We inspect dams, hulls and harbour walls, and we send divers for work that only needs a look. We want a small tethered underwater inspection ROV that one person can launch by hand.

1. Supply: 30 a year.
2. Work to 100 m in fresh and sea water, IP68.
3. Move ahead, astern, sideways, up and down, and turn on the spot. Hold against a 1 m/s current from ahead.
4. Weigh no more than 18 kg in air. Fit in 950 x 500 x 480 mm (length, width, height) without the tether.
5. Use our tether: 7.6 mm across, 300 m long, with two twisted pairs of 0.14 mm² cores. Its working load of 345 N may come from any side.
6. Inspect for 45 minutes with the lights on, at a quarter of full continuous thruster power on average.
7. Be made ready for the next dive, with its seals proved, without opening anything sealed.
8. Send live 1080p colour video, with at least 1,500 lm of dimmable light.
9. Report heading and depth, and be traceable by sound if the tether parts.
10. A surface switch, or a cut tether, must stop all thrusters. With the switch alone, the picture stays on.
11. No 12 mm finger may reach a turning propeller.
12. Carry 0.5 kg (weight in water) of customer equipment, and float up if power is lost.
13. Stand unheld on a deck heeled 20 degrees. Anything that invites a hand must take a 200 N pull.

The maker is a small marine-equipment workshop with machine tools, a router and an assembly bench. Its suppliers offer sheet metal, castings, forgings, welding, plastics moulding and forming, printing, coating, electronics and subsea components.

---

**Energy and pressure**

The tether settles the energy source. One core is 300 m x 0.0172 / 0.14 = 37 ohm, so both pairs in parallel still make a loop of 37 ohm. Through that, a 48 V supply could deliver at most 48² / (4 x 37) = 16 W. Six small thrusters need hundreds of watts, so the vehicle carries a battery and the tether carries only data and the stop signal.

At 100 m the sea presses with about 1.0 MPa, or 1.03 MPa against the slight vacuum that I leave in the housing. I keep the battery, electronics and camera dry, and flood the hull round them. A dry hull of this size would need thick walls and much ballast.

One pressure tube holds the battery below a tray and the boards above it. Two tubes would double the main seals from four to eight and put power leads in the water between them. The tube is 316 mm long and anodised 6061, 156 mm outside and 151 mm inside along its waist. Hoop stress is 1.03 x 78 / 2.5 = 32 MPa. Buckling governs: the usual short-tube formula gives about 3 MPa for this 2.5 mm wall, three times the load. Acrylic of the same wall, at about a twentieth of the stiffness, would collapse before 20 m.

The front cap is 7.5 mm thick at its dish. As a simply supported plate of 69 mm radius it sees 1.24 x 1.03 x (69 / 7.5)² = 108 MPa, against a yield of 276 MPa. At its vent port, 52 mm out, three times the local 73 MPa is 218 MPa. The rear cap is 11 mm thick, which gives 50 MPa; even three times that at the edge of a port stays under yield. Each cap has two 3 mm O-rings in a 2.4 mm gap, a squeeze of 20 per cent.

**Moving sideways without losing push ahead**

Two stern thrusters and one vertical would be simplest, but could not move the vehicle sideways. I use four corner thrusters, toed 30 degrees, and two vertical ones in tunnels at bow and stern. At 25.4 N each, the corners give 4 x 25.4 x cos 30° = 88 N ahead. At 45 degrees the same thrust would give 72 N. Most of the work is into a current, so I accept less sideways push.

At 1 m/s, a frontal area of about 0.083 m² with a drag coefficient of 1 takes 41 N. The remaining 47 N pulls the tether, which drags about 4.6 N for each metre lying across the flow.

All six motors are the same flooded outrunner, driving directly. There is no shaft seal to fail and no gearbox. At 470 rpm/V the torque constant is 9.55 / 470 = 0.020 N m/A, so the rated 0.3 N m takes 15 A. I estimate that 88 N ahead needs 0.28 N m at each corner. The water-lubricated PPS bushes carry thrust on 11 mm flanges: 50 N on 75 mm² is 0.7 MPa.

The 76 mm propeller turns in a 77.6 mm throat. A ring on each side of it divides the opening, and the radial gaps are at most 9.5 mm at their narrowest, so a 12 mm finger stays out.

**A frame, so that the shells carry little**

The bow and stern fins are 12 mm HDPE plates that hold the thrusters, lamps and camera pod. HDPE does not corrode and routes cleanly, but it is too soft to span the middle. Each 15 mm side rail therefore lies on a 25 x 25 x 3 aluminium angle, about 60 times as stiff in vertical bending as the rail beside one of its windows. A 200 N lift at a stern eye bolt acts 260 mm behind the rear saddle. That is 52 N m on a net section of 447 mm³, or 116 MPa.

Two HDPE saddles carry the tube. Acetal arches clamp it from above, and rubber cushions take up the play. Foam blocks fill the space round the tube and the long windows of the rails. The yellow ASA shells only fair and protect.

**Where the tether pulls**

The connector must never take 345 N. A braided grip, a shackle and a 2 mm Dyneema strop lead the pull to a thimble that swivels on the mast, so it may come from any side. The tether itself goes slack through a jaw on the mast to its plug.

The mast also lifts the locator and its compass about 300 mm above the motor currents. It is 16 x 4 mm aluminium tube. Its worst load is a hand: 200 N at the top of the guard, 204 mm above the foot, gives 41 N m. On the thread root (289 mm³) that is 141 MPa. The tether's pull gives 124 MPa. Four M6 screws hold the top plate to the arches; in a sideways pull the far pair sees about 360 N each.

**Thirty a year**

Thirty pairs of shells justify forming tools, not injection moulds, so the shells are vacuum formed and need draft. Ducts, nozzles, propellers and other intricate plastics are sintered in PA12, which needs no tools. Plastic plates and foam are routed. Housing parts and mast fittings are turned, and skids are cut from 316 plate to serve as fixed ballast, with rubber strip glued under them. I buy the motors, speed controllers, computer, modem, camera, lamps, locator, connectors and battery.

**Power, leads and the stop**

The pack is 14.8 V and 18 Ah. At a quarter of continuous thruster current the drain is 0.25 x 6 x 9.2 = 13.8 A, plus at most 3 A for electronics and lamps: 18 / 16.8 gives 64 minutes. Two supply halves each feed three thrusters, 27.6 A continuously under a 30 A limit and a 40 A fuse.

The surface switch is to pass 20 mA through the tether's second pair. The thruster supply conducts only while over 6 mA arrives. The camera and modem are fed from ahead of that point.

All leads enter the tube through its rear cap. Each pin-out has its own pin count, so no plug fits a socket of another kind, and numbered sleeves tell like units apart. The bow leads snap into slots in the saddles. The charger uses the tether's socket on deck. The housing stays at 0.7 bar absolute, and its barometer is to show a leak before the dive.

**Building and reaching things again**

Saddles, stringers, rails and fins go together first, then pod, thrusters and lamps. The finished electronics rack drops in with its tube. Floats, arches and mast follow as one unit on six nuts, then plugs, front cap, shells, skids and trim weights. Later, with the tether taken off and the upper shell lifted away after five screws, opening the vent plug lets air in, and pulling a nylon cord frees the front cap and gives access to the battery plugs. A corner motor comes out with its nozzle in place; a tunnel duct must come off first.

**Check against the brief**

- Volume: the processes suit 30 a year.
- Depth: met by calculation for tube and caps. The 8 mm camera glass sees about 11 MPa, which is appreciable for glass, so each pod is to be tested in water at 1.25 MPa before it is fitted. IP68 still wants an immersion test of the whole vehicle, at an agreed depth and time.
- Movement: all directions are met by the layout. Holding 1 m/s is to be tested on a short tether, and missed on a deep dive: about 10 m of tether square to the flow uses up the margin. Its 47 N would then act on the mast 230 mm above the thrusters and lift the nose, which the tunnel thrusters must hold down with about 17 N each. At 100 m depth the tether could drag 100 x 4.6 = 460 N, so a clump weight on a line of its own must take it down to within a few metres of the vehicle. For that line to hang at 45 degrees the weight must pull at least half the drag, 230 N in water or about 27 kg of steel, with the line's own drag still to be added: it needs a winch, and one person cannot launch such a dive by hand. Weight, line and winch are still to be worked out, and the model leaves them out.
- Mass: 13 kg estimated. A sum by groups comes nearer 16 kg, or 16.5 kg with five more trim weights for sea water. That is under a tenth inside 18 kg, so it isn't sure until weighed.
- Size: met, at about 841 x 452 x 432 mm over pod, nozzles and guard.
- Tether: met for a single pull, 124 MPa in the mast against 276 MPa at yield. Fatigue at its thread root is still to be worked out.
- Duration: met, 64 minutes on nominal capacity.
- Turnaround and seal check: missed as yet. Charging unplugs the tether and so opens an O-ring seal that nothing proves afterwards: a wet-mate charging connector must be added. The pressure tube's barometer can only be read through the surface unit, still to be designed. The camera pod has no barometer, so a self-closing vacuum valve stands on top of it, ahead of the shell. A hand pump with a gauge, not in the model yet, is to draw the pod down to 0.7 bar absolute, which must hold for ten minutes.
- Picture and light: light met, with two lamps of 1,000 lm. The camera gives 1080p, but a live picture is missed as yet: the surface unit that must receive and show it is still to be designed. Sending it live over 300 m of this tether is to be tested.
- Heading, depth and tracing: tracing missed as yet, for want of a surface receiver, which must be added. The locator stays powered if the tether parts, but its range has to be tested. Compass and depth sensor are fitted, but reporting heading and depth is missed as yet, for want of the same surface unit.
- Stop: to be tested for a cut tether; missed as yet for the surface switch. The vehicle's circuit provides for both, but the surface unit with its switch is still to be designed: its 20 mA source, modem, controls and screen have to be worked out, and the model has none of them. A cut tether naturally ends the picture too.
- Fingers: met, 9.5 mm.
- Payload and floating up: six trim weights of about 82 g in water make way for 0.5 kg. About 1 per cent of lift is intended, to be trimmed in a tank. The buyer must be asked what the tether weighs in water, for that comes off this lift.
- Standing: met for tipping, on estimate. Skids 134 mm wide under a centre of gravity 114 mm high tip at 30 degrees. Not sliding at 20 degrees takes a friction coefficient of 0.36, which bare steel on a wet deck may not give, so the skids stand on 2 mm rubber soles; to be tested with these.
- Hand pull: met at the mast (141 MPa), the stern eyes (116 MPa in the stringer) and the pod (about 50 MPa in its bracket). Someone may lift the whole vehicle by the guard, and glue alone could let its wires go, so a 1.5 mm pin locks each end. An upward pull of 200 N on one wire puts 100 N on each of its two pins, or 28 MPa in double shear. Sideways, 16 mm above the ring, it bends each end with 1.6 N m: 255 MPa, in wire that yields at 500 MPa. The 5 mm sockets then see about 110 MPa, which would crush PA12, so the guard ring is aluminium. A pull on a single wire is still to be tested. The corner nozzles invite a hand too, and their M3 inserts have yet to be calculated for 200 N.

The main weakness is roll. The centre of buoyancy lies only about 18 mm above the centre of gravity, so the righting moment peaks near 16 x 9.81 x 0.018 = 2.8 N m. A 5 N sideways pull at the thimble, some 0.22 m up, heels the vehicle by about 21 degrees. It comes partly of keeping the compass clear of the motors, and stays open: foam must go higher, ballast lower or the thimble down the mast. Until then the pilot must keep slack in the tether.

design.py (build123d, millimetres) builds the pieces and their assembly, and ends with product, the parts list, where each made piece names the folder of its shop programs. Its other words: bodies: what moves as one, the first standing still; joins: how the copies of a body hold; joints: a tree, each at 0 in the pose drawn; holds_by: the pair that keeps a setting, or hand, or load; cables: drawn only; order: each copy with the way it comes from, and how far; show: about six seconds of the product at work; slack: loose by nature, but captive; yearly: how many are made in a year; spec: the ratings, loads, sizes and flows of such a product; drives: what moves each axis; tools: tool points with their payload; balances: it walks, flies, swims or balances; harnesses: wires and cables with their ends, holds and runs, cut to length. Part 1 of 4:

FILE: design.py
"""Tethered inspection ROV: flooded yellow hull, one pressure tube, six flooded thrusters. The bow is at -x."""
import math
from bisect import bisect
from functools import cache
from itertools import accumulate

from build123d import *


SIDES = (-1, 1)  # port, starboard
CLEAR = {2.5: 2.9, 3: 3.4, 4: 4.5, 5: 5.5, 6: 6.6}  # clearance holes, ISO 273
EDGE = 0.5  # lead-in and edge break

# ---------------------------------------------------------------- shells
BOW, STERN, SEAM, KEEL, WALL = -400, 400, 150, 12, 2.5
STATIONS = [  # x, half width, height over the seam, fullness, depth under the seam (depths
    (-406, 37, 37, 2, 37), (-375, 46, 41, 2, 62), (-345, 60, 45, 2, 92), (-305, 87, 52, 2.1, 124), (-265, 118, 59, 2.4, 146),
    (-225, 132, 63, 2.6, 157), (-150, 134, 66, 2.7, 162), (0, 133, 67, 2.8, 162), (130, 133, 66, 2.8, 162), (245, 137, 61, 2.8, 162)]
LEAN = {1: 3, -1: 15}  # draft of the upper and the lower shell
SKIRT = 8  # the forming tools run on past the seam
FLOOR, CHINE_R = KEEL + WALL, 10  # the flat of the keel
TUNNEL_X = (-305, 340)
RIM_D = (84, 92)
RIM_GAP, RIM_PROUD = 0.5, 1
SHELL_SCREWS = [(-250, 0), (266, -36), (266, 36)]
SHELL_SEAT, DIMPLE_D, DIMPLE_SLOPE = 208, 10, 25
VENTS = {10: [(-45, 0), (280, 0)], 7: [(205, -72), (205, 72)], 5: [(87, -94), (87, 94), (292, -70), (292, 70)]}
TAIL_SCREW, TAIL_LUG = (365, 55), (9, 14)  # on each side, square to the skin, into a lug of the stern liner
DRAIN_D, DRAINS = 16, [(x, 0) for x in (-210, 30, 65)]
HAND_HOLE = (140, 90, 20, (190, 0, 0))  # in the keel: it drains the hull, and the plugs are rinsed and checked through it
WINDOW_X, WINDOW_L, WINDOW_W, WINDOW_R = 152, 172, 82, 4
FAIRLEAD_X, FAIRLEAD_Z, FAIRLEAD_D, FAIRLEAD_SLOPE = 247, 211, 27, 42
UPPER_NOTCHES = [(-387, -254, 12.5), (258, 378, 12.5)]  # for the fins: from x, to x, depth
LOWER_NOTCHES = [(-388, -332, 33), (-302, -274, 20), (-179, 302, 15.5)]  # for the lamps, the motor leads and the rails

# ---------------------------------------------------------------- chassis
PLATE, FRAME, RAIL_T = 12, 15, 15  # plastic sheet
FIN_TOP, RAIL_Z = SEAM + PLATE, SEAM - RAIL_T
FIN_R, FIN_BEVEL = 10, 7
BOW_FIN = [(-384, 38), (-403, 141), (-343, 195), (-250, 113), (-192, 113)]
CAP_BAY = [(-192, 82), (-219, 82), (-234, 45)]  # in the bow fins: the front cap is drawn into it and lifted out
STERN_FIN = [(391, 22), (372, 66), (399, 123), (393, 186), (322, 219), (250, 116), (207, 116), (207, 78), (247, 78), (247, 20), (282, 20)]
RAIL = [(-243, 82), (-243, 110), (-177, 110), (-177, 150), (-140, 150), (-118, 143), (-95, 144), (-70, 151), (-42, 150), (-8, 140),
        (22, 141), (45, 149), (72, 148), (100, 142), (253, 140), (253, 110), (275, 110), (275, 82)]
RAIL_R, BOLT_Y, NUT_POCKET = 8, 97, 12
RAIL_WINDOWS = [(length, 32, RAIL_R, (x, 108, 0)) for x, length in ((-78, 96), (28, 96), (146, 70))]
STRINGER_X, STRINGER_Y, STRINGER_LEG, STRINGER_T = (-243, 275), 110, 25, 3  # an angle under each rail carries bow and stern
SADDLE_TOP = RAIL_Z - STRINGER_T
FIN_BOLTS_X = ((-232, -208), (222, 264))
FIN_TIES = ((-260, 75), (285, 92))  # holes for a cable tie on each side; at the bow, one more inboard for the lamp's lead
TIE_SPAN = 13
EYE_AT = (355, 108)
SADDLE_X = (-144.5, 94.5)
ARCH_X = (*SADDLE_X, 195)
SADDLE_R, SADDLE_FOOT, EAR_Y, SADDLE_EAR, FRAME_R = 96, 64, STRINGER_Y - STRINGER_T - 0.5, 24, 5
BARREL_D, BARREL_L, BARREL_Z = 10, 12, 121  # cross dowels, which their studs keep in place
BARREL_BORE, BARREL_FLOOR, BOLT_ROOM = BARREL_D + 0.2, (FRAME - BARREL_L) / 2, 10  # the floor stops each dowel with its thread under the bolt
SADDLE_STUD = 55
KEEL_INSERT, KEEL_PILOT = (8, 10), (7.2, 15)  # diameter and length: self-tapping inserts in the saddles' feet take the skid screws
CABLE_D, CLIP_MOUTH, CLIP_R, CLIP_ROWS = 6.3, 5, 91.5, (-4, -14, -24)  # the leads snap into the saddles, this many degrees under the tube's axis
CUSHION, CUSHION_SQUEEZE, CUSHION_ANGLE = (20, 14, 3), 0.6, 45  # rubber in the saddles presses the tube into the arches
ARCH_TOP, ARCH_EAR = 196, 12
ARCH = [(EAR_Y, SEAM), (EAR_Y, SEAM + ARCH_EAR), (86, SEAM + ARCH_EAR), (68, ARCH_TOP)]
FLOAT_T, FLOATS, FLOAT_R = 50, 4, 40
FLOAT = [(128, SEAM), (123, 180), (96, 199), (50, 210)]
BOW_FLOAT_T, SHORT_FLOAT_T, SIDE_FLOAT_T, SIDE_FLOAT_Y = 22, 23.5, 42.5, WINDOW_W / 2 + 0.4  # rail and mast well keep the half slabs from turning
STERN_FLOAT_T, RAIL_FLOAT_FIT = 50, 0.4
FLOAT_RODS, ROD_L = [(-62, 180), (62, 180)], 446
SKID_X, SKID_Y, SKID_W, SKID_BORE, SKID_SINK = (-240, 184), 58, 18, 10, 6  # the skids are the fixed ballast
SOLE_T = 2  # rubber under the skids, against sliding on a wet deck
KEEL_SCREWS_X = (-92, 160)
WEIGHT, WEIGHT_STATIONS = (30, 40, 10), (-172, *range(-108, 85, 32))  # each on one screw through a skid, outside the shell
WEIGHT_X = WEIGHT_STATIONS[1:3] + WEIGHT_STATIONS[4:7]  # level, with about 1 % of lift, in fresh water; sea water takes five weights more
WEIGHT_THREAD = 12
POST_D, POST_L, POST_THREAD = 16, SHELL_SEAT - WALL - FIN_TOP, 12

# ---------------------------------------------------------------- thruster (z runs from nose to tail
TOE, CORNERS = 30, ((-340, 127), (338, 172))
PROP_D, PROP_PITCH, BLADE_Z = 76, 86, 18
BLADE = [(15, 21, 3.6), (28, 32, 2.8), (39, 25, 2.2)]  # radius, chord, thickness
THROAT = PROP_D + 1.6
HUB_D, HUB_L = 40, 14
BUSH_BORE, BUSH_D, BUSH_L, BUSH_FLANGE, BUSH_T = 5.05, 7, 5, 11, 1  # the bore as it is once pressed in
SHAFT_D, SHAFT_FLAT, END_PLAY = 4.95, 2, 0.1
STATOR_D, STATOR_BORE, STATOR_Z, STEM_TOP = 30, 12, (6, 19), 22
BELL_D, BELL_Z, BELL_END, PROP_END = 36, (4, 28), 4, 2.5
PROP_SCREWS = [(-9, 0), (9, 0)]
NOSE_SCREWS, NOSE_SEAT, NOSE_L, NOSE_BORE = [(-10, 10), (10, -10)], 5, 30, 18
COLLAR_BORE, COLLAR_D, COLLAR_L = 5, 12, 6
ARMS, ARM_T, ARM_PAD, ARM_R, ARM_Z = (0, 90, 180, 270), 3.5, 8, 43, (-1, 8)
ARM_PLAY, ARM_LEAD_IN = 0.2, 0.8  # at each arm's end
NOZZLE_ARMS = ARMS[1:]  # no screw under the fin, so that the motor comes out with the nozzle in place
ARM_SCREW_Z, ARM_SCREW_R, PILOT = 3.5, 45.2, 2.3
LEAD_ANGLE, LEAD_Z, LEAD_R, LEAD_D = 45, -9.5, 21, 7
LEAD_CHEEK = 2  # the stator's lead passes through the finger ring between two cheeks, which carry the ring's ends
NOZZLE_Z, NOZZLE_R = (-5, 50), 47
PAD_X, PAD_Z, PAD_PITCH = 49, 24, 19  # the usual thruster pad: four M3 on a 19 mm square
PAD_BORE, PAD_SINK, PAD_WASHER_T = 9.5, 3, 0.8  # its screws lie under the fin's face
TAIL_Z, VANE_Z = (32, 62), (36, 48)
FINGER_RING, BASE_RING_Z = (57.5, 60.5), (-4, 3)  # a ring on each side of the propeller keeps a 12 mm finger out
DUCT_D, DUCT_COLLAR, DUCT_EAR_R, DUCT_EAR_T, LINER_EAR_T, TUNNEL_Z = 84, 92, 50, 8, 4, 128
INSERT_D, INSERT_L = 4, 6
PRINT_FIT, PRESS_FIT = 0.3, 0.06

# ---------------------------------------------------------------- pressure housing
TUBE_X, TUBE_Z, TUBE_D, TUBE_BORE, WAIST_D = (-183, 133), 104, 160, 151, 156
TUBE_L = TUBE_X[1] - TUBE_X[0]
WAIST_PLAY, WAIST_LEAD_IN = 0.5, 1  # at each shoulder
TUBE_END = TUBE_X[1] - SADDLE_X[1] - FRAME / 2 - WAIST_PLAY
KEY_NOTCH, KEY_Z = (6, WAIST_D / 2 + 0.1), TUBE_Z - WAIST_D / 2 - 3.2  # a screw head on the rear saddle enters the shoulder and sets the tube upright
MOUTH_BORE = 152.6
TUBE_SEAT = [(MOUTH_BORE / 2 + EDGE, 0), (MOUTH_BORE / 2, EDGE), (MOUTH_BORE / 2, 6.6), (TUBE_BORE / 2, 8.8)]
CAP_FLANGE, CAP_FLOOR, SPIGOT_D, SPIGOT_L, CAP_BORE = 3, 8, 150.9, 23, 138
LAND_D, LAND_L, PRY_D, PRY_W = MOUTH_BORE - 0.1, 6.4, 157, 1.2  # the land backs the tube at its screws; a blade in the groove lifts the cap
CAP_OUTSIDE = [(TUBE_D / 2 - 1, -CAP_FLANGE), (TUBE_D / 2, 1 - CAP_FLANGE), (TUBE_D / 2, -PRY_W), (PRY_D / 2, -PRY_W), (PRY_D / 2, 0), (LAND_D / 2, 0),
               (LAND_D / 2, LAND_L), (SPIGOT_D / 2, LAND_L + 1), (SPIGOT_D / 2, SPIGOT_L - 1.5), (SPIGOT_D / 2 - EDGE, SPIGOT_L)]
CAP_INSIDE = [(CAP_BORE / 2 + EDGE, SPIGOT_L), (CAP_BORE / 2, SPIGOT_L - EDGE), (CAP_BORE / 2, CAP_FLOOR)]
FRONT_DISH = [(62, CAP_FLOOR), (62, 4.5)]
CAP_CORD, GROOVE_D, GROOVE_W, GROOVES = 3, 146.2, 4, (9.5, 16)
CAP_SCREW_Z, CAP_SCREWS, CAP_THREAD = 4.5, (45, 135, 225, 315), 7.2  # rear cap
CORD_D, CORD_Z, CORD_GROOVE, CORD_SLOT = 2.4, 3.5, 2.5, (20, 3)  # front cap: a nylon cord, pushed in at the top, lies half in its land and half in the tube
PULLER_HOLES, PULLER_THREAD = [(-61, -25), (61, 25)], 6  # blind M5 in each cap
PORT_D, PORT_FLATS, PORT_HEX, BULKHEAD_L = 10, 16, 5, 16
PLUG_D, PLUG_THREAD, PLUG_NOSE, PLUG_IN, PLUG_OUT = 17, 14, 10, 8, 22
PINS = {"Two-pin": 2, "Power": 3, "Signal": 4, "Five-pin": 5, "Six-pin": 6, "Eight-pin": 8}  # one count for each pin-out: no plug enters another's socket
PIN_R, EIGHT_PIN_R, PIN_L = 2.7, 3.7, 5
PORTS = {  # of the rear cap: y, and height over the tube's axis; the plugs stand 34 or more apart, which leaves 17 for a finger
    "bow port": (-47, 38), "bow starboard": (47, 38), "stern port": (-61, 5), "stern starboard": (61, 5), "bow tunnel": (-25, 2), "stern tunnel": (25, 2),
    "tether": (0, 27), "camera": (47, -41), "locator": (-18, 58), "switch": (18, 58), "port lamp": (-17, -59), "starboard lamp": (17, -59),
    "depth": (0, -41), "spare": (-47, -41)}
ANODE_AT = (0, -14)
VENT_AT = (0, 52)  # in the front cap, in reach from above

# ---------------------------------------------------------------- electronics
TRAY_X, TRAY_Z, TRAY_W, SHEET, BEND_R = (-150, TUBE_X[1] - CAP_FLOOR), 94, 126, 2, 2
TRAY_FLANGE, TRAY_FLANGE_W = 24, 104
TRAY_SCREWS = [(y, TRAY_Z - 15) for y in (-42, -14, 14, 42)]
FOOT_SCREWS, FOOT_T = [TRAY_SCREWS[0], TRAY_SCREWS[-1]], 6
BATTERY, BATTERY_X, BATTERY_R, BATTERY_LEAD_Y = (156, 88, 46), -33, 10, 26
BATTERY_ROOM, BATTERY_PAD = (BATTERY[0], 89, 48), (120, 50, 3)  # a foam pad under the tray presses the pack into its cups
CUP_TRAVEL = 3  # each cup slides up to the pack in slots of the tray
BATTERY_Z = TRAY_Z - SHEET - BATTERY_ROOM[2] + BATTERY[2] / 2
TRAY_WINDOWS, WINDOW_CORNER = [(-120, s * BATTERY_LEAD_Y, 40, 34) for s in SIDES], 6
CUP_L, CUP_WALL, CUP_EAR_Y, CUP_EAR_T = 26, 2.5, 53, 8
ESC, ESC_X, ESC_Y = (34, 17, 8), 60, range(-50, 51, 20)
BOARD, BOARD_X, BOARD_R = (80, 124, 1.6), -35, 3
BOARD_HOLES = [(x, y) for x in (-34, 18) for y in (-56, 56)]
STANDOFFS = (6, 20, 15)
POWER_Z = TRAY_Z + STANDOFFS[0]
CONTROL_Z = POWER_Z + BOARD[2] + STANDOFFS[1]
DECK_Z = CONTROL_Z + BOARD[2] + STANDOFFS[2]
MODULE_POST = 6
MODULE_Z = DECK_Z + SHEET + MODULE_POST
DECK = [(-171, 30), (-78, 30), (-76, 61), (-10, 61), (-8, 19), (29, 19)]
DECK_WINDOWS = [(-136, 0, 44, 36), (-46, -30, 32, 42), (-46, 30, 32, 42)]
COMPUTER, COMPUTER_X = (85, 56), -84  # x of its socket edge
COMPUTER_HOLES = [(COMPUTER_X - x, y) for x in (23.5, 81.5) for y in (-24.5, 24.5)]  # Raspberry Pi pattern, 58 x 49
ETHERNET_Y, USB_Y = -17.75, (1, 19)  # Raspberry Pi 3
PROBE, PROBE_Z, PROBE_TIP = (8, 16, 4), 42, 12  # a leak probe at each end of the tube, its tip 1.5 over the bottom
MODEM, MODEM_X, MODEM_SOCKET = (56, 36), 0, (-12, -18)
MODEM_HOLES = [(MODEM_X + x, y) for x in (-24, 24) for y in (-14, 14)]

# ---------------------------------------------------------------- camera pod (z runs forward
POD_X, POD_D, POD_NECK, POD_THREAD, POD_BORE, POD_FLOOR, POD_SEAT, POD_L = -388, 70, 62, 62, 46, 6, 43, 50
CAMERA_Z, POD_RECESS = 16, 34  # the camera's corners lie on a shoulder; the recess behind it holds its plug and a loop of wire
GLASS_D, GLASS_T, POD_PITCH, POD_SCREW_THREAD = 55, 8, 1, 7
POD_OUTSIDE = [(POD_NECK / 2 - EDGE, 0), (POD_NECK / 2, EDGE), (POD_NECK / 2, 13), (POD_D / 2 - 1, 13), (POD_D / 2, 14), (POD_D / 2, 37), (POD_D / 2 - 1, 38),
               (POD_THREAD / 2, 38), (POD_THREAD / 2, POD_L - 1), (POD_THREAD / 2 - 1, POD_L)]
POD_INSIDE = [(GLASS_D / 2 + 0.7, POD_L), (GLASS_D / 2 + 0.2, POD_L - EDGE), (GLASS_D / 2 + 0.2, POD_SEAT), (POD_BORE / 2, POD_SEAT),
              (POD_BORE / 2, CAMERA_Z), (POD_RECESS / 2, CAMERA_Z), (POD_RECESS / 2, POD_FLOOR)]
POD_GROOVES = [(66, 19, 22), (66, 28, 31), (60.4, 38, 41)]  # two rings and the thread's relief: diameter, from, to
POD_SEAL_D, POD_CORD, POD_SEAL_W, POD_SEAL_DEPTH = 51, 2, 2.5, 1.55
BEZEL_Z, BEZEL_LIP, BEZEL_OPENING = 40, 3, 48
SPANNER_D, SPANNER_HOLES = 3, [(-29, 0), (29, 0)]  # for a pin spanner
BEZEL_SEAT = POD_SEAT + GLASS_T
BEZEL_RELIEF = (POD_THREAD + 0.6, BEZEL_SEAT - 2.5, BEZEL_SEAT)
POD_SCREWS, POD_ENTRY = [(-12, 23), (12, 23)], (-7, -9)
POD_VALVE_Z, POD_VALVE_SEAT, POD_VALVE_SINK, POD_VALVE_L = 25.5, 31.5, 20, 8  # on top, ahead of the shell; its seat lies under the floors of the grooves
PENETRATOR_L = 9
CAMERA_BOARD, LENS_L, CAMERA_THREAD = 32, 24, 6
CAMERA_SOCKET, CAMERA_MOUTH = (8.2, 4, 4.3), (-9, 1)  # JST GH, side entry, on the board's back
CAMERA_HOLES = [(x, y) for x in (-14, 14) for y in (-14, 14)]  # the 32 mm board camera's pattern: M2 on a 28 square
BRACKET_W, BRACKET_H, BRACKET_L, BRACKET_T = 44, 17, 38, 6
BRACKET_SCREWS = [(x, y) for x in (-372, -356) for y in (-17, 17)]  # through the fin
LAMP_AT, LAMP_D, LAMP_L, LAMP_DROP, LAMP_SCREWS_Z, LAMP_THREAD = (-345, 56), 30, 41, 16, (15, 29), 8  # one under each bow fin

# ---------------------------------------------------------------- top plate and mast
TOP_X, TOP_W, TOP_T = (68, 228), 78, 6
TOP_Z = ARCH_TOP + TOP_T
TOP_SCREW_Y = 22
TOP_SCREWS = [(x, s * TOP_SCREW_Y) for x in ARCH_X[1:] for s in SIDES]
WELL_X, WELL_W, WELL_FLOOR = (76, 212), 68, 2
WELL_SCREWS = [(82, 0), (206, 10)]  # the aft one holds the safety wire to starboard of the switch's wing
MAST_X, SWITCH_X = 141, 178
KNOB_D, KNOB_Z, KNOB_WING, SPINDLE_D, SPINDLE_TOP, SWITCH_THROW = 14, (5.3, 15), 14, 6, 10, 90
MAST_ANODE = (215, 20)  # under the plate; its seat and the mast foot's are left bare
MAST_D, MAST_BORE, MAST_PITCH, MAST_THREADS, MAST_EDGE = 16, 8, 1, (62, 34), 0.7
KEYWAY, KEYWAY_FLOOR, KEYWAY_ANGLE = (6, 2.5), MAST_D / 2 - 1.5, 105  # one at each end of the mast: dog-point screws in them set foot and head in line
CABLE_BUSH, MAST_LIFT = (6, 8, 7, 12, 1), 1.2  # bore, body, length, flange and its thickness; the mast shuts the flange in
FOOT_D, FOOT_FLANGE, FOOT_BOSS, FOOT_H = 54, 6, 30, 26
MAST_SCREWS = [(x, y) for x in (-15, 15) for y in (-15, 15)]
SLEEVE_D, SLEEVE_BORE, LOCK_L, SLEEVE_L = 28, MAST_D + 0.1, 34, 36
LOCK_GROOVES, SLEEVE_GROOVES = [(25, 7, 10), (25, 24, 27)], [(25, 8, 11), (26, 29, 32)]
LOCK_FLATS = 24
CLAMP_Z, CLAMP_D, CLAMP_L, CLAMP_FLAT, CLAMP_BOLTS = TOP_Z + FOOT_H + LOCK_L, 36, 30, 15, (205, 335)
JAW, JAW_R, JAW_SCREW, JAW_THREAD, JAW_SLOPE = (32, 26, 17.5), 3, 8.5, 12, 32
JAW_LAND, JAW_FLARE = 12, 5  # the straight grip, and how far each bell mouth opens
HEAD_Z, HEAD_H, HEAD_D, NECK_D, NECK_H, FLUTES, FLUTE_D, FLUTE_L = 368, 38, 80, 40, 18, 12, 6, 16
MAST_L = HEAD_Z + MAST_THREADS[1] - 2 - TOP_Z - MAST_LIFT
FOOT_LOCK, HEAD_LOCK = (18, [KEYWAY_ANGLE]), (NECK_H / 2, [KEYWAY_ANGLE])  # the head's screw lies between two flutes
KEYWAYS_Z = (FOOT_LOCK[0] - MAST_LIFT, HEAD_Z + HEAD_LOCK[0] - TOP_Z - MAST_LIFT)
LOCATOR_D, LOCATOR_H, LOCATOR_FLANGE = 40, 19, (46, 5)
LOCATOR_RING, LOCATOR_SQUEEZE = (42, 2), 0.4  # an O-ring under the flange presses it to the head ring
HEAD_FLOOR = HEAD_H - LOCATOR_FLANGE[1] - LOCATOR_RING[1] + LOCATOR_SQUEEZE
DOWEL, DOWEL_SEAT, DOWEL_AT = (3, 10), (2.9, 6), [(-17, 0)]  # points the compass to the bow
HEAD_OUTSIDE = [(NECK_D / 2 - 2, 0), (NECK_D / 2, 2), (NECK_D / 2, NECK_H), (HEAD_D / 2 - 1, HEAD_H - 5), (HEAD_D / 2 - 1, HEAD_H)]
HEAD_SCREWS = [(x, y) for x in (-26, 26) for y in (-10, 10)]
GUARD_D, GUARD_T = 70, 6
HOOP_D, HOOP_SPAN, HOOP_H, HOOP_R, HOOP_X = 4, 52, 21, 12, (-14, 0, 14)
HOOP_PIN, HOOP_PIN_Y, HOOP_PIN_Z = (1.5, 10), 31.5, 3  # a pin through each end of a hoop locks it in the guard ring
TETHER_D = 7.6
JAW_GROOVE = (TETHER_D + 0.6, TETHER_D - 1)
SOCKET_WALL, SOCKET_ROOM = 4, 23  # the round fitting holds the tether's socket by its hexagon, with a nut behind
COUPLING_D, COUPLING_L, BOOT_L = 21, 12, 14  # the tether's plug
THIMBLE_D, THIMBLE_BORE, THIMBLE_H, THIMBLE_GROOVE = SLEEVE_D, MAST_D + 0.2, 11, (20, 2, 5)
THIMBLE_LIP = 1  # chamfer of the thick upper flange, over which the strop leads when the tether pulls upward
THIMBLE_Z = CLAMP_Z + CLAMP_L + SLEEVE_L
CIRCLIP_SEAT, CIRCLIP_SLOT, CIRCLIP_T, CIRCLIP_BACK, CIRCLIP_LUG, CIRCLIP_GAP = 15.2, 1.1, 1, 2.2, 3.7, 3.3  # DIN 471, 16 x 1: it keeps the pull low on the mast
CIRCLIP_Z = THIMBLE_Z + THIMBLE_H + 0.2 - TOP_Z - MAST_LIFT
CIRCLIP_GROOVE = (CIRCLIP_SEAT, CIRCLIP_Z, CIRCLIP_Z + CIRCLIP_SLOT)
STROP_D, STROP_L, STROP_BEARING, GRIP_BEARING = 2, 263, 202, 220
SHACKLE_D, SHACKLE_GAP, SHACKLE_L, SHACKLE_EYE = 4, 8, 19, 4.5  # bar, width inside, pin to crown, thickness of the eyes
SHACKLE_PIN = SHACKLE_GAP + SHACKLE_D + SHACKLE_EYE
GRIP_D, GRIP_LEG, GRIP_RISE, GRIP_X, BAND_X, TETHER_END = TETHER_D + 1.6, 3, 5.5, (112, 342), (135, 335), 440  # along the tether, from the shackle's pin
STAY_D, TAG_T, TAG_BEND, TAG_L, TAG_SLOPE, FERRULE_L = 1.5, 0.8, 5, 9, 49, 6  # the thin wire from the mast to the plate


# ---------------------------------------------------------------- hull surfaces
def hull_section(x, half, high, power, slope, side, skirt):
    """Half a superellipse across X that leans in from the seam; a skirt carries it on past the seam."""
    base, high, half = SEAM - side * bool(skirt), high + bool(skirt), half + 0.8 * slope * bool(skirt)
    lean = min(slope * high, 0.4 * half)
    turns = [k * math.pi / 400 for k in range(401)]
    rise = [math.sin(t) ** (2 / power) if 0 < k < 400 else 0 for k, t in enumerate(turns)]
    fine = [Vector(x, (half - lean * r) * math.copysign(abs(math.cos(t)) ** (2 / power), math.cos(t)), base + side * high * r) for t, r in zip(turns, rise)]
    run = [0, *accumulate((b - a).length for a, b in zip(fine, fine[1:]))]
    spots = [(bisect(run, s := run[-1] * k / 12) - 1, s) for k in range(1, 12)]
    points = [fine[0], *(fine[i] + (fine[i + 1] - fine[i]) * ((s - run[i]) / (run[i + 1] - run[i])) for i, s in spots), fine[-1]]
    ways = [Vector(0, -lean, way * side * high).normalized() * (run[-1] / 12) for way in (1, -1)]
    arch = Edge.make_spline(points, ways, parameters=list(range(13)), scale=False)
    hem = [Vector(x, s * (half + skirt * lean / high), base - side * skirt) for s in SIDES] if skirt else []
    corners = [fine[-1], *hem, fine[0]]
    return Wire([arch, *(Edge.make_line(a, b) for a, b in zip(corners, corners[1:]))])


def even(rows, count=46):
    """Rows at even steps, on curves that pass through the given ones and never overshoot them."""
    steps = [math.hypot(b[0] - a[0], max(abs(b[1] - a[1]), abs(b[2] - a[2]))) for a, b in zip(rows, rows[1:])]
    rates = [[(v - u) / h for u, v in zip(a, b)] for a, b, h in zip(rows, rows[1:], steps)]
    slopes = [rates[0], *([2 * p * q / (p + q) if p * q > 0 else 0 for p, q in zip(a, b)] for a, b in zip(rates, rates[1:])), rates[-1]]
    out = []
    for i in range(count):
        s, k = i * sum(steps) / (count - 1), 0
        while k < len(steps) - 1 and s > steps[k]:
            s, k = s - steps[k], k + 1
        t, h = s / steps[k], steps[k]
        out.append([(1 + 2 * t) * (1 - t) ** 2 * a + t * (1 - t) ** 2 * h * p + t * t * (3 - 2 * t) * b + t * t * (t - 1) * h * q
                    for a, b, p, q in zip(rows[k], rows[k + 1], slopes[k], slopes[k + 1])])
    return out


@cache
def hull_rows(side, inset=0):
    """Rows (x, half width, height, fullness) of the upper (1) or lower (-1) half, lying inset under the skin."""
    rows = [(x, half, high, power) if side > 0 else (x, half, deep, power) for x, half, high, power, deep in STATIONS]
    waist, half, high, power = rows[-1]
    rows += [(waist + (STERN - waist) * math.sin(t), half * math.cos(t), high * math.cos(t), power) for t in map(math.radians, range(7, 85, 7))]
    if not inset:
        return even(rows)
    fine, inner = even(rows, 6000), []
    for x, _, _, power in even(rows):
        x += inset * (x == rows[0][0]) - inset * max(0, x - waist) / (STERN - waist)
        near = [(row, math.sqrt(inset ** 2 - (row[0] - x) ** 2)) for row in fine if abs(row[0] - x) < inset]
        inner.append((x, *(min(row[i] - depth for row, depth in near) for i in (1, 2)), power))
    return inner


@cache
def hull(side, inset=0, skirt=0):
    return Solid.make_loft([hull_section(*row, math.tan(math.radians(LEAN[side])), side, skirt) for row in hull_rows(side, inset)])


# ---------------------------------------------------------------- features that many pieces share
UP = (Align.CENTER, Align.CENTER, Align.MIN)
CENTRE = [(0, 0)]


def boss(d, low, high, spots=CENTRE, mode=Mode.ADD):
    with Locations(*[(x, y, low) for x, y in spots]):
        Cylinder(d / 2, high - low, align=UP, mode=mode)


def hole(d, low, high, spots=CENTRE):
    boss(d, low, high, spots, Mode.SUBTRACT)


def block(xs, ys, zs, mode=Mode.ADD):
    with Locations((sum(xs) / 2, sum(ys) / 2, sum(zs) / 2)):
        Box(abs(xs[1] - xs[0]), abs(ys[1] - ys[0]), abs(zs[1] - zs[0]), mode=mode)


def across(width, middle=0):
    return middle - width / 2, middle + width / 2


def outline(points, radius=0, plane=Plane.XY):
    if sum(a[0] * b[1] - a[1] * b[0] for a, b in zip(points, points[1:] + points[:1])) < 0:
        points = points[::-1]
    with BuildSketch(plane) as sketch:
        Polygon(*points, align=None)
        if radius:
            fillet(sketch.vertices(), radius)
    return sketch.sketch


def profile(points):
    """Half section (radius, z) to revolve."""
    return outline(points, plane=Plane.XZ)


def ring(inner, outer, low, high):
    return profile([(inner / 2, low), (outer / 2, low), (outer / 2, high), (inner / 2, high)])


def panel(length, width, radius, at=(0, 0, 0), plane=Plane.XY):
    with BuildSketch(plane.offset(at[2])) as sketch:
        with Locations(at[:2]):
            RectangleRounded(length, width, radius)
    return sketch.sketch


def hexagon(flats, z=0):
    with BuildSketch(Plane.XY.offset(z)) as sketch:
        RegularPolygon(flats / 2, 6, major_radius=False)
    return sketch.sketch


def bush_profile(inner, outer, length, edge=EDGE):
    a, b = inner / 2, outer / 2
    return profile([(a, 0), (b - edge, 0), (b, edge), (b, length - edge), (b - edge, length), (a, length)])


def ogive(base, tip):
    """Half section of a nose or tail cone."""
    with BuildSketch(Plane.XZ) as sketch:
        with BuildLine():
            Polyline((3, tip), (0, tip), (0, base), (HUB_D / 2, base))
            TangentArc((HUB_D / 2, base), (3, tip), tangent=(0, tip - base))
        make_face()
    return sketch.sketch


def both_sides(half):
    return half + [(x, -y) for x, y in half[::-1]]


def both_hands(half):
    return half + [(-x, y) for x, y in half[::-1]]


def radial(z, angles):
    """Frames at height z whose own z points outward."""
    return [Rot(0, 0, a) * Pos(0, 0, z) * Rot(0, 90, 0) for a in angles]


def radial_slot(z, angle, floor, size, turn=0):
    """Outline of a slot in a round piece, along its axis unless turned."""
    with BuildSketch(Plane(radial(z, [angle])[0]).offset(floor)) as sketch:
        SlotOverall(*size, rotation=turn)
    return sketch.sketch


def round_section(path, d):
    """Section of a cord or bar at the start of its path."""
    with BuildSketch(Plane(path @ 0, z_dir=path % 0)) as sketch:
        Circle(d / 2)
    return sketch.sketch


def polar(radius, angles):
    return [(radius * math.cos(math.radians(a)), radius * math.sin(math.radians(a))) for a in angles]


# ---------------------------------------------------------------- frames of the sub-assemblies
THRUSTERS = ["bow port", "bow starboard", "stern port", "stern starboard", "bow tunnel", "stern tunnel"]
HANDS = [-1, 1, 1, -1, 1, -1]  # moving sideways, the propellers' torque works against the roll that the drag gives
PAD_UP = Plane((0, 0, 0), x_dir=(0, 0, 1), z_dir=(1, 0, 0)).location * Pos(0, 0, -PAD_Z)
NOZZLES = [Pos(x, s * y, SEAM - PAD_X) * Rot(0, 0, s * heading) * PAD_UP for (x, y), heading in zip(CORNERS, (180 + TOE, -TOE)) for s in SIDES]
DUCTS = [Pos(x, 0, TUNNEL_Z) * Rot(180, 0, 0) * Rot(0, 0, turn - LEAD_ANGLE) for x, turn in zip(TUNNEL_X, (0, 180))]
MOTORS = [place * Rot(0, 0, turn) for place, turn in zip(NOZZLES, (0, -90, -90, 0))] + DUCTS  # each lead points inboard
PAD_HOLES = [Pos(PAD_X, y, z) * Rot(0, 90, 0) for y in across(PAD_PITCH) for z in across(PAD_PITCH, PAD_Z)]
EARS = polar(DUCT_EAR_R, [a + LEAD_ANGLE for a in ARMS])
AFT = Plane.YZ.location  # x to starboard, y up, z aft
FORWARD = Plane((0, 0, 0), x_dir=(0, -1, 0), z_dir=(-1, 0, 0)).location  # x to port, y up, z forward
FRONT_CAP, REAR_CAP = Pos(TUBE_X[0], 0, TUBE_Z) * AFT, Pos(TUBE_X[1], 0, TUBE_Z) * FORWARD
POD = Pos(POD_X, 0, SEAM) * FORWARD
JAW_SEAT = Pos(0, CLAMP_FLAT, CLAMP_L / 2) * Rot(0, JAW_SLOPE, 0) * Rot(-90, 0, 0)
JAW_SCREWS = [(0, s * JAW_SCREW) for s in SIDES]
FLIP = Rot(180, 0, 0)
FAIRLEAD = Pos(FAIRLEAD_X, 0, FAIRLEAD_Z) * Rot(0, FAIRLEAD_SLOPE - 90, 0) * Rot(0, 0, 90)
STROP = Pos(MAST_X, 0, THIMBLE_Z + sum(THIMBLE_GROOVE[1:]) / 2) * Rot(0, 0, STROP_BEARING)
SHACKLE = STROP * Pos(STROP_L, 0, 0) * Rot(0, 0, GRIP_BEARING - STROP_BEARING)
TAG_BARREL = Pos(-TAG_BEND, 0, TAG_T / 2) * Rot(0, TAG_SLOPE - 90, 0)
LAMPS = [Pos(LAMP_AT[0], s * LAMP_AT[1], SEAM - LAMP_DROP) * FORWARD for s in SIDES]
LAMP_PADS = [lamp * Pos(0, LAMP_DROP, z) * Rot(-90, 0, 0) for lamp in LAMPS for z in LAMP_SCREWS_Z]
SKID_HOLES_X = (*SADDLE_X, *KEEL_SCREWS_X)
CUP_SCREWS = [(BATTERY_X + e * (BATTERY_ROOM[0] - CUP_L) / 2, s * CUP_EAR_Y) for e in SIDES for s in SIDES]


# ---------------------------------------------------------------- shells
@cache
def shell_form(side, inset=0):
    """The solid under a shell's outside or, with inset = WALL, under its inside, which is the forming tool."""
    with BuildPart() as form:
        add(hull(side, inset, SKIRT * bool(inset)))
        if side > 0:
            seat = DIMPLE_D / 2 + inset * math.tan(math.radians(DIMPLE_SLOPE / 2))
            with Locations(*[(x, y, SHELL_SEAT - inset) for x, y in SHELL_SCREWS]):
                Cone(seat, seat + 10 / math.tan(math.radians(DIMPLE_SLOPE)), 10, rotation=(0, 0, 50), align=UP, mode=Mode.SUBTRACT)
        else:
            block(across(1000), across(400), (-50, KEEL + inset), Mode.SUBTRACT)
            fillet(form.faces().filter_by(GeomType.PLANE).sort_by(Axis.Z)[0].edges(), CHINE_R - inset)
    return form.part


def on_skin(x, y):
    """Frame on the outside of the upper shell, whose z points outward."""
    at, normal = hull(1).find_intersection_points(Axis((x, y, 2 * SEAM), (0, 0, -1)))[0]
    return Plane(at, z_dir=normal).location


TAIL_SEATS = [on_skin(TAIL_SCREW[0], s * TAIL_SCREW[1]) for s in SIDES]


def top_opening(gap, z):
    with BuildSketch(Plane.XY.offset(z)) as sketch:
        with Locations((WINDOW_X, 0)):
            RectangleRounded(WINDOW_L + 2 * gap, WINDOW_W + 2 * gap, WINDOW_R + gap)
        if gap:
            with Locations((FAIRLEAD_X, 0)):
                Circle(FAIRLEAD_D / 2 + gap)
    return sketch.sketch


def make_upper_shell():
    with BuildPart() as shell:
        add(shell_form(1))
        add(shell_form(1, WALL), mode=Mode.SUBTRACT)
        block((BOW - 50, BOW), across(200), (0, 300), Mode.SUBTRACT)
        for x, d in zip(TUNNEL_X, RIM_D):
            hole(d + 2 * RIM_GAP, FIN_TOP, 300, [(x, 0)])
        extrude(top_opening(RIM_GAP, FIN_TOP), 100, mode=Mode.SUBTRACT)
        for d, spots in VENTS.items():
            hole(d, FIN_TOP, 300, spots)
        hole(CLEAR[4], FIN_TOP, 300, SHELL_SCREWS)
        with Locations(*TAIL_SEATS):
            hole(CLEAR[3], -2 * WALL, WALL)
        for start, end, depth in UPPER_NOTCHES:
            block((start, end), across(400), (SEAM - 5, SEAM + depth), Mode.SUBTRACT)
    return shell.part


def make_lower_shell():
    with BuildPart() as shell:
        add(shell_form(-1))
        add(shell_form(-1, WALL), mode=Mode.SUBTRACT)
        block((BOW - 50, BOW), across(200), (0, 300), Mode.SUBTRACT)
        hole(DUCT_D + 2 * RIM_GAP, 0, TUNNEL_Z, [(x, 0) for x in TUNNEL_X])
        hole(DRAIN_D, 0, FLOOR + 1, DRAINS)
        extrude(panel(*HAND_HOLE), FLOOR + 1, mode=Mode.SUBTRACT)
        hole(CLEAR[5], 0, FLOOR + 1, [(x, s * SKID_Y) for x in SKID_HOLES_X for s in SIDES])
        for start, end, depth in LOWER_NOTCHES:
            block((start, end), across(400), (SEAM - depth, SEAM + 5), Mode.SUBTRACT)
    return shell.part


# ---------------------------------------------------------------- chassis
def pad_holes(end):
    """Screw holes of the thrusters and, at the bow, of the lamps."""
    pads = [place * spot for place in NOZZLES[2 * end:2 * end + 2] for spot in PAD_HOLES]
    return [tuple(pad.position)[:2] for pad in pads + ([] if end else LAMP_PADS)]


def fin_holes(end):
    """Drilled holes of the bow (0) or stern (1) fin plate, by diameter."""
    x, y = FIN_TIES[end]
    ties = [(u, s * y) for u in across(TIE_SPAN, x) for s in SIDES] if end else [(x, s * (y + k * TIE_SPAN / 2)) for k in (-3, -1, 1) for s in SIDES]
    holes = {CLEAR[3]: pad_holes(end) + [(TUNNEL_X[end] + u, v) for u, v in EARS],
             CLEAR[4]: SHELL_SCREWS[1:] if end else SHELL_SCREWS[:1] + BRACKET_SCREWS,
             CLEAR[5]: [(u, s * BOLT_Y) for u in FIN_BOLTS_X[end] for s in SIDES] + ties}
    if end:
        holes[CLEAR[6]] = [(EYE_AT[0], s * EYE_AT[1]) for s in SIDES]
    return holes


def fin_plate(end, half):
    with BuildPart() as fins:
        extrude(outline(both_sides(half), FIN_R), PLATE)
        chamfer(fins.edges().group_by(Axis.Z)[-1], FIN_BEVEL)
        hole(THROAT, 0, PLATE, [(TUNNEL_X[end], 0)])
        for d, spots in fin_holes(end).items():
            hole(d, 0, PLATE, spots)
        hole(PAD_BORE, PLATE - PAD_SINK, PLATE, pad_holes(end))
    return fins.part


def make_bow_fins():
    return fin_plate(0, BOW_FIN + CAP_BAY)


def make_stern_fins():
    return fin_plate(1, STERN_FIN)


RAIL_HOLES = [(x, BOLT_Y) for x in (*FIN_BOLTS_X[0], *FIN_BOLTS_X[1])]
STUD_HOLES = [(x, BOLT_Y) for x in ARCH_X]
STRINGER_L, STRINGER_MIDDLE = STRINGER_X[1] - STRINGER_X[0], sum(STRINGER_X) / 2
STRINGER_HOLES = sorted({(s * (x - STRINGER_MIDDLE), STRINGER_Y - y) for x, y in RAIL_HOLES + STUD_HOLES for s in SIDES})


def make_side_rail():
    with BuildPart() as rail:
        extrude(outline(RAIL, RAIL_R), RAIL_T)
        for window in RAIL_WINDOWS:
            extrude(panel(*window), RAIL_T, mode=Mode.SUBTRACT)
        hole(CLEAR[5], 0, RAIL_T, RAIL_HOLES)
        hole(NUT_POCKET, 0, RAIL_T, STUD_HOLES)
    return rail.part


def make_stringer():
    """Drilled from both ends, so that it fits either side."""
    with BuildPart() as stringer:
        block(across(STRINGER_L), (0, STRINGER_LEG), (0, STRINGER_T))
        block(across(STRINGER_L), (0, STRINGER_T), (0, STRINGER_LEG))
        hole(CLEAR[5], 0, STRINGER_T, STRINGER_HOLES)
    return stringer.part


CLIP_ANGLES = [*CLIP_ROWS, *(180 - a for a in CLIP_ROWS)]
CLIP_HOLES = [(y, TUBE_Z + z) for y, z in polar(CLIP_R, CLIP_ANGLES)]
BARREL_HOLES = [(s * BOLT_Y, BARREL_Z) for s in SIDES]


def make_saddle():
    seat = WAIST_D / 2 + CUSHION[2] - CUSHION_SQUEEZE
    pockets = [CenterArc((0, TUBE_Z), seat - FRAME_R, 262 + s * CUSHION_ANGLE, 16) for s in SIDES]
    with BuildPart() as saddle:
        with BuildSketch() as side:
            with Locations((0, TUBE_Z)):
                Circle(SADDLE_R)
            add(outline(both_hands([(EAR_Y, SADDLE_TOP), (EAR_Y, SADDLE_TOP - SADDLE_EAR)])))
            add(outline(both_hands([(SADDLE_FOOT, FLOOR), (SADDLE_FOOT + 18, FLOOR + 45)])))
            add(outline(both_hands([(EAR_Y, SADDLE_TOP), (EAR_Y, FLOOR)])), mode=Mode.INTERSECT)
            fillet([v for v in side.vertices() if FLOOR + 1 < v.Y < SADDLE_TOP - 1 and abs(v.Y - TUBE_Z) > 1], FRAME_R)
            with Locations((0, TUBE_Z + 50)):
                SlotCenterToCenter(100, WAIST_D + CUSHION_SQUEEZE, rotation=90, mode=Mode.SUBTRACT)
            for pocket in pockets:
                SlotArc(pocket, 2 * FRAME_R, mode=Mode.SUBTRACT)
        extrude(amount=FRAME)
        hole(BARREL_BORE, BARREL_FLOOR, FRAME, BARREL_HOLES)
        hole(PILOT, 0, FRAME, [(0, KEY_Z)])
        hole(CABLE_D, 0, FRAME, CLIP_HOLES)
        with Locations(*[Pos(0, TUBE_Z) * Rot(0, 0, a) for a in CLIP_ANGLES]):
            block((CLIP_R, SADDLE_R + 1), across(CLIP_MOUTH), (0, FRAME), Mode.SUBTRACT)
        with Locations(Pos(0, 0, FRAME / 2) * Rot(-90, 0, 0)):
            hole(CLEAR[5], BARREL_Z - BOLT_ROOM, SADDLE_TOP, [(s * BOLT_Y, 0) for s in SIDES])
            hole(KEEL_PILOT[0], FLOOR, FLOOR + KEEL_PILOT[1], [(s * SKID_Y, 0) for s in SIDES])
    return saddle.part


def make_arch():
    with BuildPart() as arch:
        with BuildSketch() as side:
            add(outline(both_hands(ARCH)))
            fillet([v for v in side.vertices() if v.Y > SEAM + 1], FRAME_R)
            with Locations((0, TUBE_Z)):
                Circle(WAIST_D / 2, mode=Mode.SUBTRACT)
        extrude(amount=FRAME)
        hole(CLEAR[5], 0, FRAME, FLOAT_RODS)
        with Locations(Pos(0, 0, FRAME / 2) * Rot(-90, 0, 0)):
            hole(CLEAR[5], SEAM, ARCH_TOP, [(s * BOLT_Y, 0) for s in SIDES])
            hole(6, SEAM, ARCH_TOP, [(s * TOP_SCREW_Y, 0) for s in SIDES])
    return arch.part


def float_slab(thickness, bore, inset=0, half=False):
    with BuildPart() as slab:
        with BuildSketch() as side:
            add(outline(both_hands([(y - inset, max(z - inset, SEAM)) for y, z in FLOAT])))
            fillet([v for v in side.vertices() if v.Y > SEAM + 1], FLOAT_R)
            with Locations((0, TUBE_Z)):
                Circle(bore / 2, mode=Mode.SUBTRACT)
        extrude(amount=thickness)
        hole(CLEAR[5], 0, thickness, FLOAT_RODS)
        if half:
            block((-TUBE_D, SIDE_FLOAT_Y), (SEAM, SEAM + 100), (0, thickness), Mode.SUBTRACT)
    return slab.part


def make_float():
    return float_slab(FLOAT_T, WAIST_D + 2)


def make_bow_float():
    return float_slab(BOW_FLOAT_T, TUBE_D + 5, inset=1.5)


def make_short_float():
    return float_slab(SHORT_FLOAT_T, WAIST_D + 2, half=True)


def make_side_float():
    return float_slab(SIDE_FLOAT_T, TUBE_D + 5, inset=1, half=True)


def make_stern_float():
    """Stands on the stern fins, and clears their bolt."""
    with BuildPart() as slab:
        add(float_slab(STERN_FLOAT_T, TUBE_D / 2, inset=5.5, half=True))
        block((0, TUBE_D), (SEAM, FIN_TOP), (0, STERN_FLOAT_T), Mode.SUBTRACT)
        hole(16, 0, STERN_FLOAT_T, [(BOLT_Y, FIN_TOP)])
    return slab.part


def make_rail_float():
    """Fills a long window of a rail, shut in between the stringer and the slabs."""
    length, width, radius, _ = RAIL_WINDOWS[0]
    with BuildPart() as slab:
        extrude(panel(length - RAIL_FLOAT_FIT, width - RAIL_FLOAT_FIT, radius), RAIL_T)
    return slab.part


def make_cushion():
    length, width, thickness = CUSHION
    with BuildPart() as pad:
        revolve(ring(WAIST_D, WAIST_D + 2 * thickness, *across(width)), Axis.Z)
        block(across(length), (-TUBE_D, 0), across(width), Mode.INTERSECT)
    return pad.part


def make_skid():
    with BuildPart() as skid:
        with BuildSketch():
            with Locations((sum(SKID_X) / 2, 0)):
                SlotOverall(SKID_X[1] - SKID_X[0], SKID_W)
        extrude(amount=KEEL - SOLE_T)
        hole(CLEAR[5], 0, KEEL, [(x, 0) for x in SKID_HOLES_X])
        hole(SKID_BORE, KEEL - SKID_SINK, KEEL, [(x, 0) for x in SKID_HOLES_X])
        with Locations(Rot(90, 0, 0)):
            hole(CLEAR[5], *across(SKID_W), [(x, WEIGHT[2] / 2) for x in WEIGHT_STATIONS])
    return skid.part


def make_skid_sole():
    """Glued under a skid, whose screws pass through it."""
    with BuildPart() as sole:
        with BuildSketch():
            with Locations((sum(SKID_X) / 2, 0)):
                SlotOverall(SKID_X[1] - SKID_X[0], SKID_W)
        extrude(amount=SOLE_T)
        hole(SKID_BORE, 0, SOLE_T, [(x, 0) for x in SKID_HOLES_X])
    return sole.part


def make_trim_weight():
    """Its z runs inboard from the skid; the keel keeps it from turning."""
    length, width, thickness = WEIGHT
    with BuildPart() as weight:
        block(across(length), across(thickness), (0, width))
        hole(5, 0, WEIGHT_THREAD)
    return weight.part


def make_shell_post():
    with BuildPart() as post:
        revolve(bush_profile(0, POST_D, POST_L), Axis.Z)
        hole(4, 0, POST_THREAD)
        hole(4, POST_L - POST_THREAD, POST_L)
    return post.part


# ---------------------------------------------------------------- thruster
def motor_seat(mouth, screwed):
    """In a nozzle or duct: recesses for the four arms, their screw holes, and the tail cone on three vanes."""
    with PolarLocations(0, len(ARMS)):
        block((30, ARM_R), across(ARM_PAD + PRINT_FIT), (mouth, ARM_Z[1]), Mode.SUBTRACT)
    with Locations(*radial(ARM_SCREW_Z, screwed)):
        hole(3.2, ARM_R - 1, ARM_SCREW_R)
        hole(6.2, ARM_SCREW_R, PAD_X + 1)
    revolve(ogive(*TAIL_Z), Axis.Z)
    with PolarLocations(0, 3):
        block((12, THROAT / 2 + 1), across(2.4), VANE_Z)
    revolve(ring(*FINGER_RING, VANE_Z[0], VANE_Z[0] + 7), Axis.Z)
    revolve(profile([(0, TAIL_Z[0]), (HUB_D / 2 - 2.5, TAIL_Z[0]), (HUB_D / 2 - 5, TAIL_Z[0] + 10), (0, TAIL_Z[1] - 5)]), Axis.Z, mode=Mode.SUBTRACT)


def make_nozzle():
    mouth, end = NOZZLE_Z
    with BuildPart() as nozzle:
        with BuildSketch(Plane.XZ):
            with BuildLine():
                Polyline((NOZZLE_R - 6, mouth + 3), (THROAT / 2, ARM_Z[1] - 1), (THROAT / 2, end), (THROAT / 2 + 2.5, end))
                TangentArc((NOZZLE_R, ARM_Z[1]), (THROAT / 2 + 2.5, end), tangent=(0, 1))
                Line((NOZZLE_R, ARM_Z[1]), (NOZZLE_R, mouth + 3))
                ThreePointArc((NOZZLE_R, mouth + 3), (NOZZLE_R - 3, mouth), (NOZZLE_R - 6, mouth + 3))
            make_face()
        revolve(axis=Axis.Z)
        extrude(panel(PAD_PITCH + 11, PAD_PITCH + 11, 5.5, (0, PAD_Z, PAD_X), Plane.YZ), -9.5)
        with Locations(*PAD_HOLES):
            hole(INSERT_D, -INSERT_L - 3, 0)
        motor_seat(mouth, NOZZLE_ARMS)
    return nozzle.part


def duct(end):
    top = TUNNEL_Z - SEAM
    with BuildPart() as tunnel:
        boss(DUCT_D, 0, TUNNEL_Z)
        add(DUCTS[end].inverse() * shell_form(-1), mode=Mode.INTERSECT)
        boss(DUCT_COLLAR, top, ARM_Z[1] + 3)
        with PolarLocations(0, len(ARMS)):
            block((DUCT_D / 2, DUCT_EAR_R), across(10), (top, top + DUCT_EAR_T))
        boss(10, top, top + DUCT_EAR_T, polar(DUCT_EAR_R, ARMS))
        hole(THROAT, top, TUNNEL_Z)
        hole(INSERT_D, top, top + DUCT_EAR_T, polar(DUCT_EAR_R, ARMS))
        with Locations(Rot(0, 0, LEAD_ANGLE)):
            block((30, DUCT_EAR_R), across(LEAD_D + 1), (top, LEAD_Z + LEAD_D / 2 + 1), Mode.SUBTRACT)
        motor_seat(top, ARMS)
    return tunnel.part


def make_bow_duct():
    return duct(0)


def make_stern_duct():
    return duct(1)


def liner(end):
    rim = RIM_D[end] / 2
    with BuildPart() as tunnel:
        revolve(profile([(THROAT / 2, 0), (DUCT_D / 2, 0), (DUCT_D / 2, LINER_EAR_T), (rim, 14), (rim, 70),
                         (rim - 3.2, 70), (rim - 3.2, 14), (THROAT / 2, LINER_EAR_T)]), Axis.Z)
        add(Pos(-TUNNEL_X[end], 0, RIM_PROUD - FIN_TOP) * hull(1), mode=Mode.INTERSECT)
        with PolarLocations(0, len(ARMS), LEAD_ANGLE):
            block((THROAT / 2 + 1, DUCT_EAR_R), across(10), (0, LINER_EAR_T))
        boss(10, 0, LINER_EAR_T, EARS)
        hole(CLEAR[3], 0, LINER_EAR_T, EARS)
    return tunnel.part


def make_bow_liner():
    return liner(0)

def make_stern_liner():
    (d, length), home = TAIL_LUG, Pos(-TUNNEL_X[1], 0, -FIN_TOP)
    x, y = TAIL_SCREW[0] - TUNNEL_X[1], TAIL_SCREW[1]
    reach, bearing = math.hypot(x, y), math.degrees(math.atan2(y, x))
    with BuildPart() as lugs:
        with Locations(*[Rot(0, 0, s * bearing) for s in SIDES]):
            block((0, reach - 4), across(d - 3), (length - 2, 70))
        with Locations(*[home * seat for seat in TAIL_SEATS]):
            boss(d, -length, -WALL)
            hole(PILOT, -length, 0)
        add(home * shell_form(1, WALL), mode=Mode.INTERSECT)
        hole(RIM_D[1] - 4, 0, 70)
    with BuildPart() as tunnel:
        add(liner(1))
        add(lugs.part)
    return tunnel.part


def make_motor_base():
    with BuildPart() as arm:
        extrude(profile([(HUB_D / 2 - 1, -HUB_L), (ARM_R - 6, ARM_Z[0]), (ARM_R - 6, ARM_Z[1]), (HUB_D / 2 + 2, 0), (HUB_D / 2 - 1, 0)]), ARM_T / 2, both=True)
        block((ARM_R - 9, ARM_R - ARM_PLAY), across(ARM_PAD), ARM_Z)
        chamfer(arm.faces().sort_by(Axis.X)[-1].edges(), ARM_LEAD_IN)
    with BuildPart() as base:
        boss(HUB_D, -HUB_L, 0)
        with PolarLocations(0, len(ARMS)):
            add(arm.part)
        hole(HUB_D - 5, -3, 0)
        boss(STATOR_BORE + 2, -3, STATOR_Z[0])
        boss(STATOR_BORE - 0.2, STATOR_Z[0], STEM_TOP)
        chamfer(base.edges().group_by(Axis.Z)[-1], 0.3)
        boss(NOSE_BORE - PRINT_FIT, -HUB_L - 1, -HUB_L)
        hole(BUSH_FLANGE + 2, -HUB_L - 1, -HUB_L)
        hole(BUSH_D, -HUB_L, STEM_TOP)
        hole(PILOT, -HUB_L, -HUB_L + 9, NOSE_SCREWS)
        with Locations(*radial(ARM_SCREW_Z, ARMS)):
            hole(PILOT, ARM_R - 8, ARM_R)
        slot, (low, high) = LEAD_D + 2 * PRINT_FIT, BASE_RING_Z
        revolve(ring(*FINGER_RING, low, high), Axis.Z)
        with Locations(Rot(0, 0, LEAD_ANGLE)):
            block((HUB_D / 2 - 2, FINGER_RING[1] / 2 - 1), across(slot + 2 * LEAD_CHEEK), (low, 0))
            block((8, HUB_D), across(slot), (-HUB_L - 1, high), Mode.SUBTRACT)  # keys the stator by its outlet
    return base.part


def make_nose_cone():
    with BuildPart() as cone:
        revolve(ogive(0, NOSE_L), Axis.Z)
        revolve(profile([(0, 0), (NOSE_BORE / 2, 0), (NOSE_BORE / 2, 16), (0, NOSE_L - 5)]), Axis.Z, mode=Mode.SUBTRACT)
        hole(3.2, 0, NOSE_SEAT, NOSE_SCREWS)
        hole(6.4, NOSE_SEAT, NOSE_L, NOSE_SCREWS)
    return cone.part


@cache
def make_right_propeller():
    with BuildPart() as blade:
        for radius, chord, thickness in BLADE:
            with BuildSketch(Plane.YZ.offset(radius)):
                with BuildLine():
                    for start in (0, 180):  # back and face
                        EllipticalCenterArc((0, BLADE_Z), chord / 2, thickness / 2, start_angle=start, arc_size=180,
                                            rotation=math.degrees(math.atan(PROP_PITCH / (2 * math.pi * radius))))
                make_face()
        loft()
        boss(PROP_D, 0, TAIL_Z[0], mode=Mode.INTERSECT)
    with BuildPart() as propeller:
        boss(HUB_D, 1, BELL_Z[1] + PROP_END)
        with PolarLocations(0, 3, 60):
            add(blade.part)
        hole(BELL_D + PRINT_FIT, 1, BELL_Z[1])
        hole(COLLAR_BORE + PRINT_FIT, 0, TAIL_Z[0])
        hole(CLEAR[3], 0, TAIL_Z[0], PROP_SCREWS)
        hole(5, 0, TAIL_Z[0], polar(10, (90, 270)))  # sand is flushed out here
    return propeller.part


def make_left_propeller():
    with BuildPart() as propeller:
        add(make_right_propeller())
        mirror(about=Plane.XZ, mode=Mode.REPLACE)
    return propeller.part


def make_shaft_collar():
    with BuildPart() as collar:
        revolve(bush_profile(COLLAR_BORE, COLLAR_D, COLLAR_L), Axis.Z)
        with Locations(*radial(COLLAR_L / 2, [0])):
            hole(3, 0, COLLAR_D)
    return collar.part


def make_stator():
    """Nine wound teeth, potted, with the moulded outlet of the lead."""
    low, high = STATOR_Z
    with BuildPart() as stator:
        revolve(ring(STATOR_D - 3, STATOR_D, low, high), Axis.Z)
        with PolarLocations(0, 9, LEAD_ANGLE + 20):
            block((12, 16), across(2), STATOR_Z, Mode.SUBTRACT)
        revolve(ring(STATOR_BORE, STATOR_BORE + 6, low, high), Axis.Z)
        with PolarLocations(0, 9, LEAD_ANGLE):
            block((8.2, 13.8), across(5.4), (low - 2.5, high + 2.5))
        with Locations(Rot(0, 0, LEAD_ANGLE)):
            block((9, 13.5), across(5), (LEAD_Z, low))
        with Locations(*radial(LEAD_Z, [LEAD_ANGLE])):
            boss(LEAD_D, 8.5, LEAD_R)
    return stator.part


def make_rotor():
    """Bell with twelve magnets, and its shaft with a flat for the collar's screw."""
    low, high = BELL_Z
    with BuildPart() as rotor:
        boss(BELL_D, low, high)
        chamfer(rotor.edges().group_by(Axis.Z)[-1], EDGE)
        hole(BELL_D - 2, low, high - BELL_END)
        with PolarLocations(0, 12):
            block((STATOR_D / 2 + 0.4, BELL_D / 2 - 0.8), across(6), STATOR_Z)
        boss(BUSH_FLANGE, STEM_TOP + BUSH_T + END_PLAY, high)
        boss(SHAFT_D, -HUB_L - COLLAR_L - 2, high + 2)
        block((SHAFT_FLAT, 4), across(6), (-HUB_L - COLLAR_L - 2, -HUB_L - 2), Mode.SUBTRACT)
        hole(3, high - BELL_END, high, PROP_SCREWS)
        hole(5, high - BELL_END, high, polar(10, (90, 270)))
    return rotor.part


def make_bush():
    with BuildPart() as bush:
        boss(BUSH_D + PRESS_FIT, BUSH_T - BUSH_L, 0)
        chamfer(bush.edges().group_by(Axis.Z)[0], 0.3)
        boss(BUSH_FLANGE, 0, BUSH_T)
        hole(BUSH_BORE, -BUSH_L, BUSH_T)
    return bush.part


# ---------------------------------------------------------------- pressure housing
def make_pressure_tube():
    end = TUBE_SEAT[::-1] + [(TUBE_D / 2 - EDGE, 0), (TUBE_D / 2, EDGE), (TUBE_D / 2, TUBE_END - WAIST_LEAD_IN),
                             (TUBE_D / 2 - WAIST_LEAD_IN, TUBE_END), (WAIST_D / 2, TUBE_END)]
    with BuildPart() as tube:
        revolve(profile(end + [(r, TUBE_L - z) for r, z in end[::-1]]), Axis.Z)
        hole(MOUTH_BORE + CORD_GROOVE, *across(CORD_GROOVE, CORD_Z))
        extrude(radial_slot(CORD_Z, 90, TUBE_BORE / 2 - 1, CORD_SLOT, 90), TUBE_D - TUBE_BORE, mode=Mode.SUBTRACT)
        with Locations(*radial(TUBE_L - CAP_SCREW_Z, CAP_SCREWS)):
            hole(CLEAR[3], TUBE_BORE / 2, TUBE_D)
        with Locations(*radial(TUBE_L - TUBE_END, [270])):
            hole(*KEY_NOTCH, TUBE_D)
    return tube.part
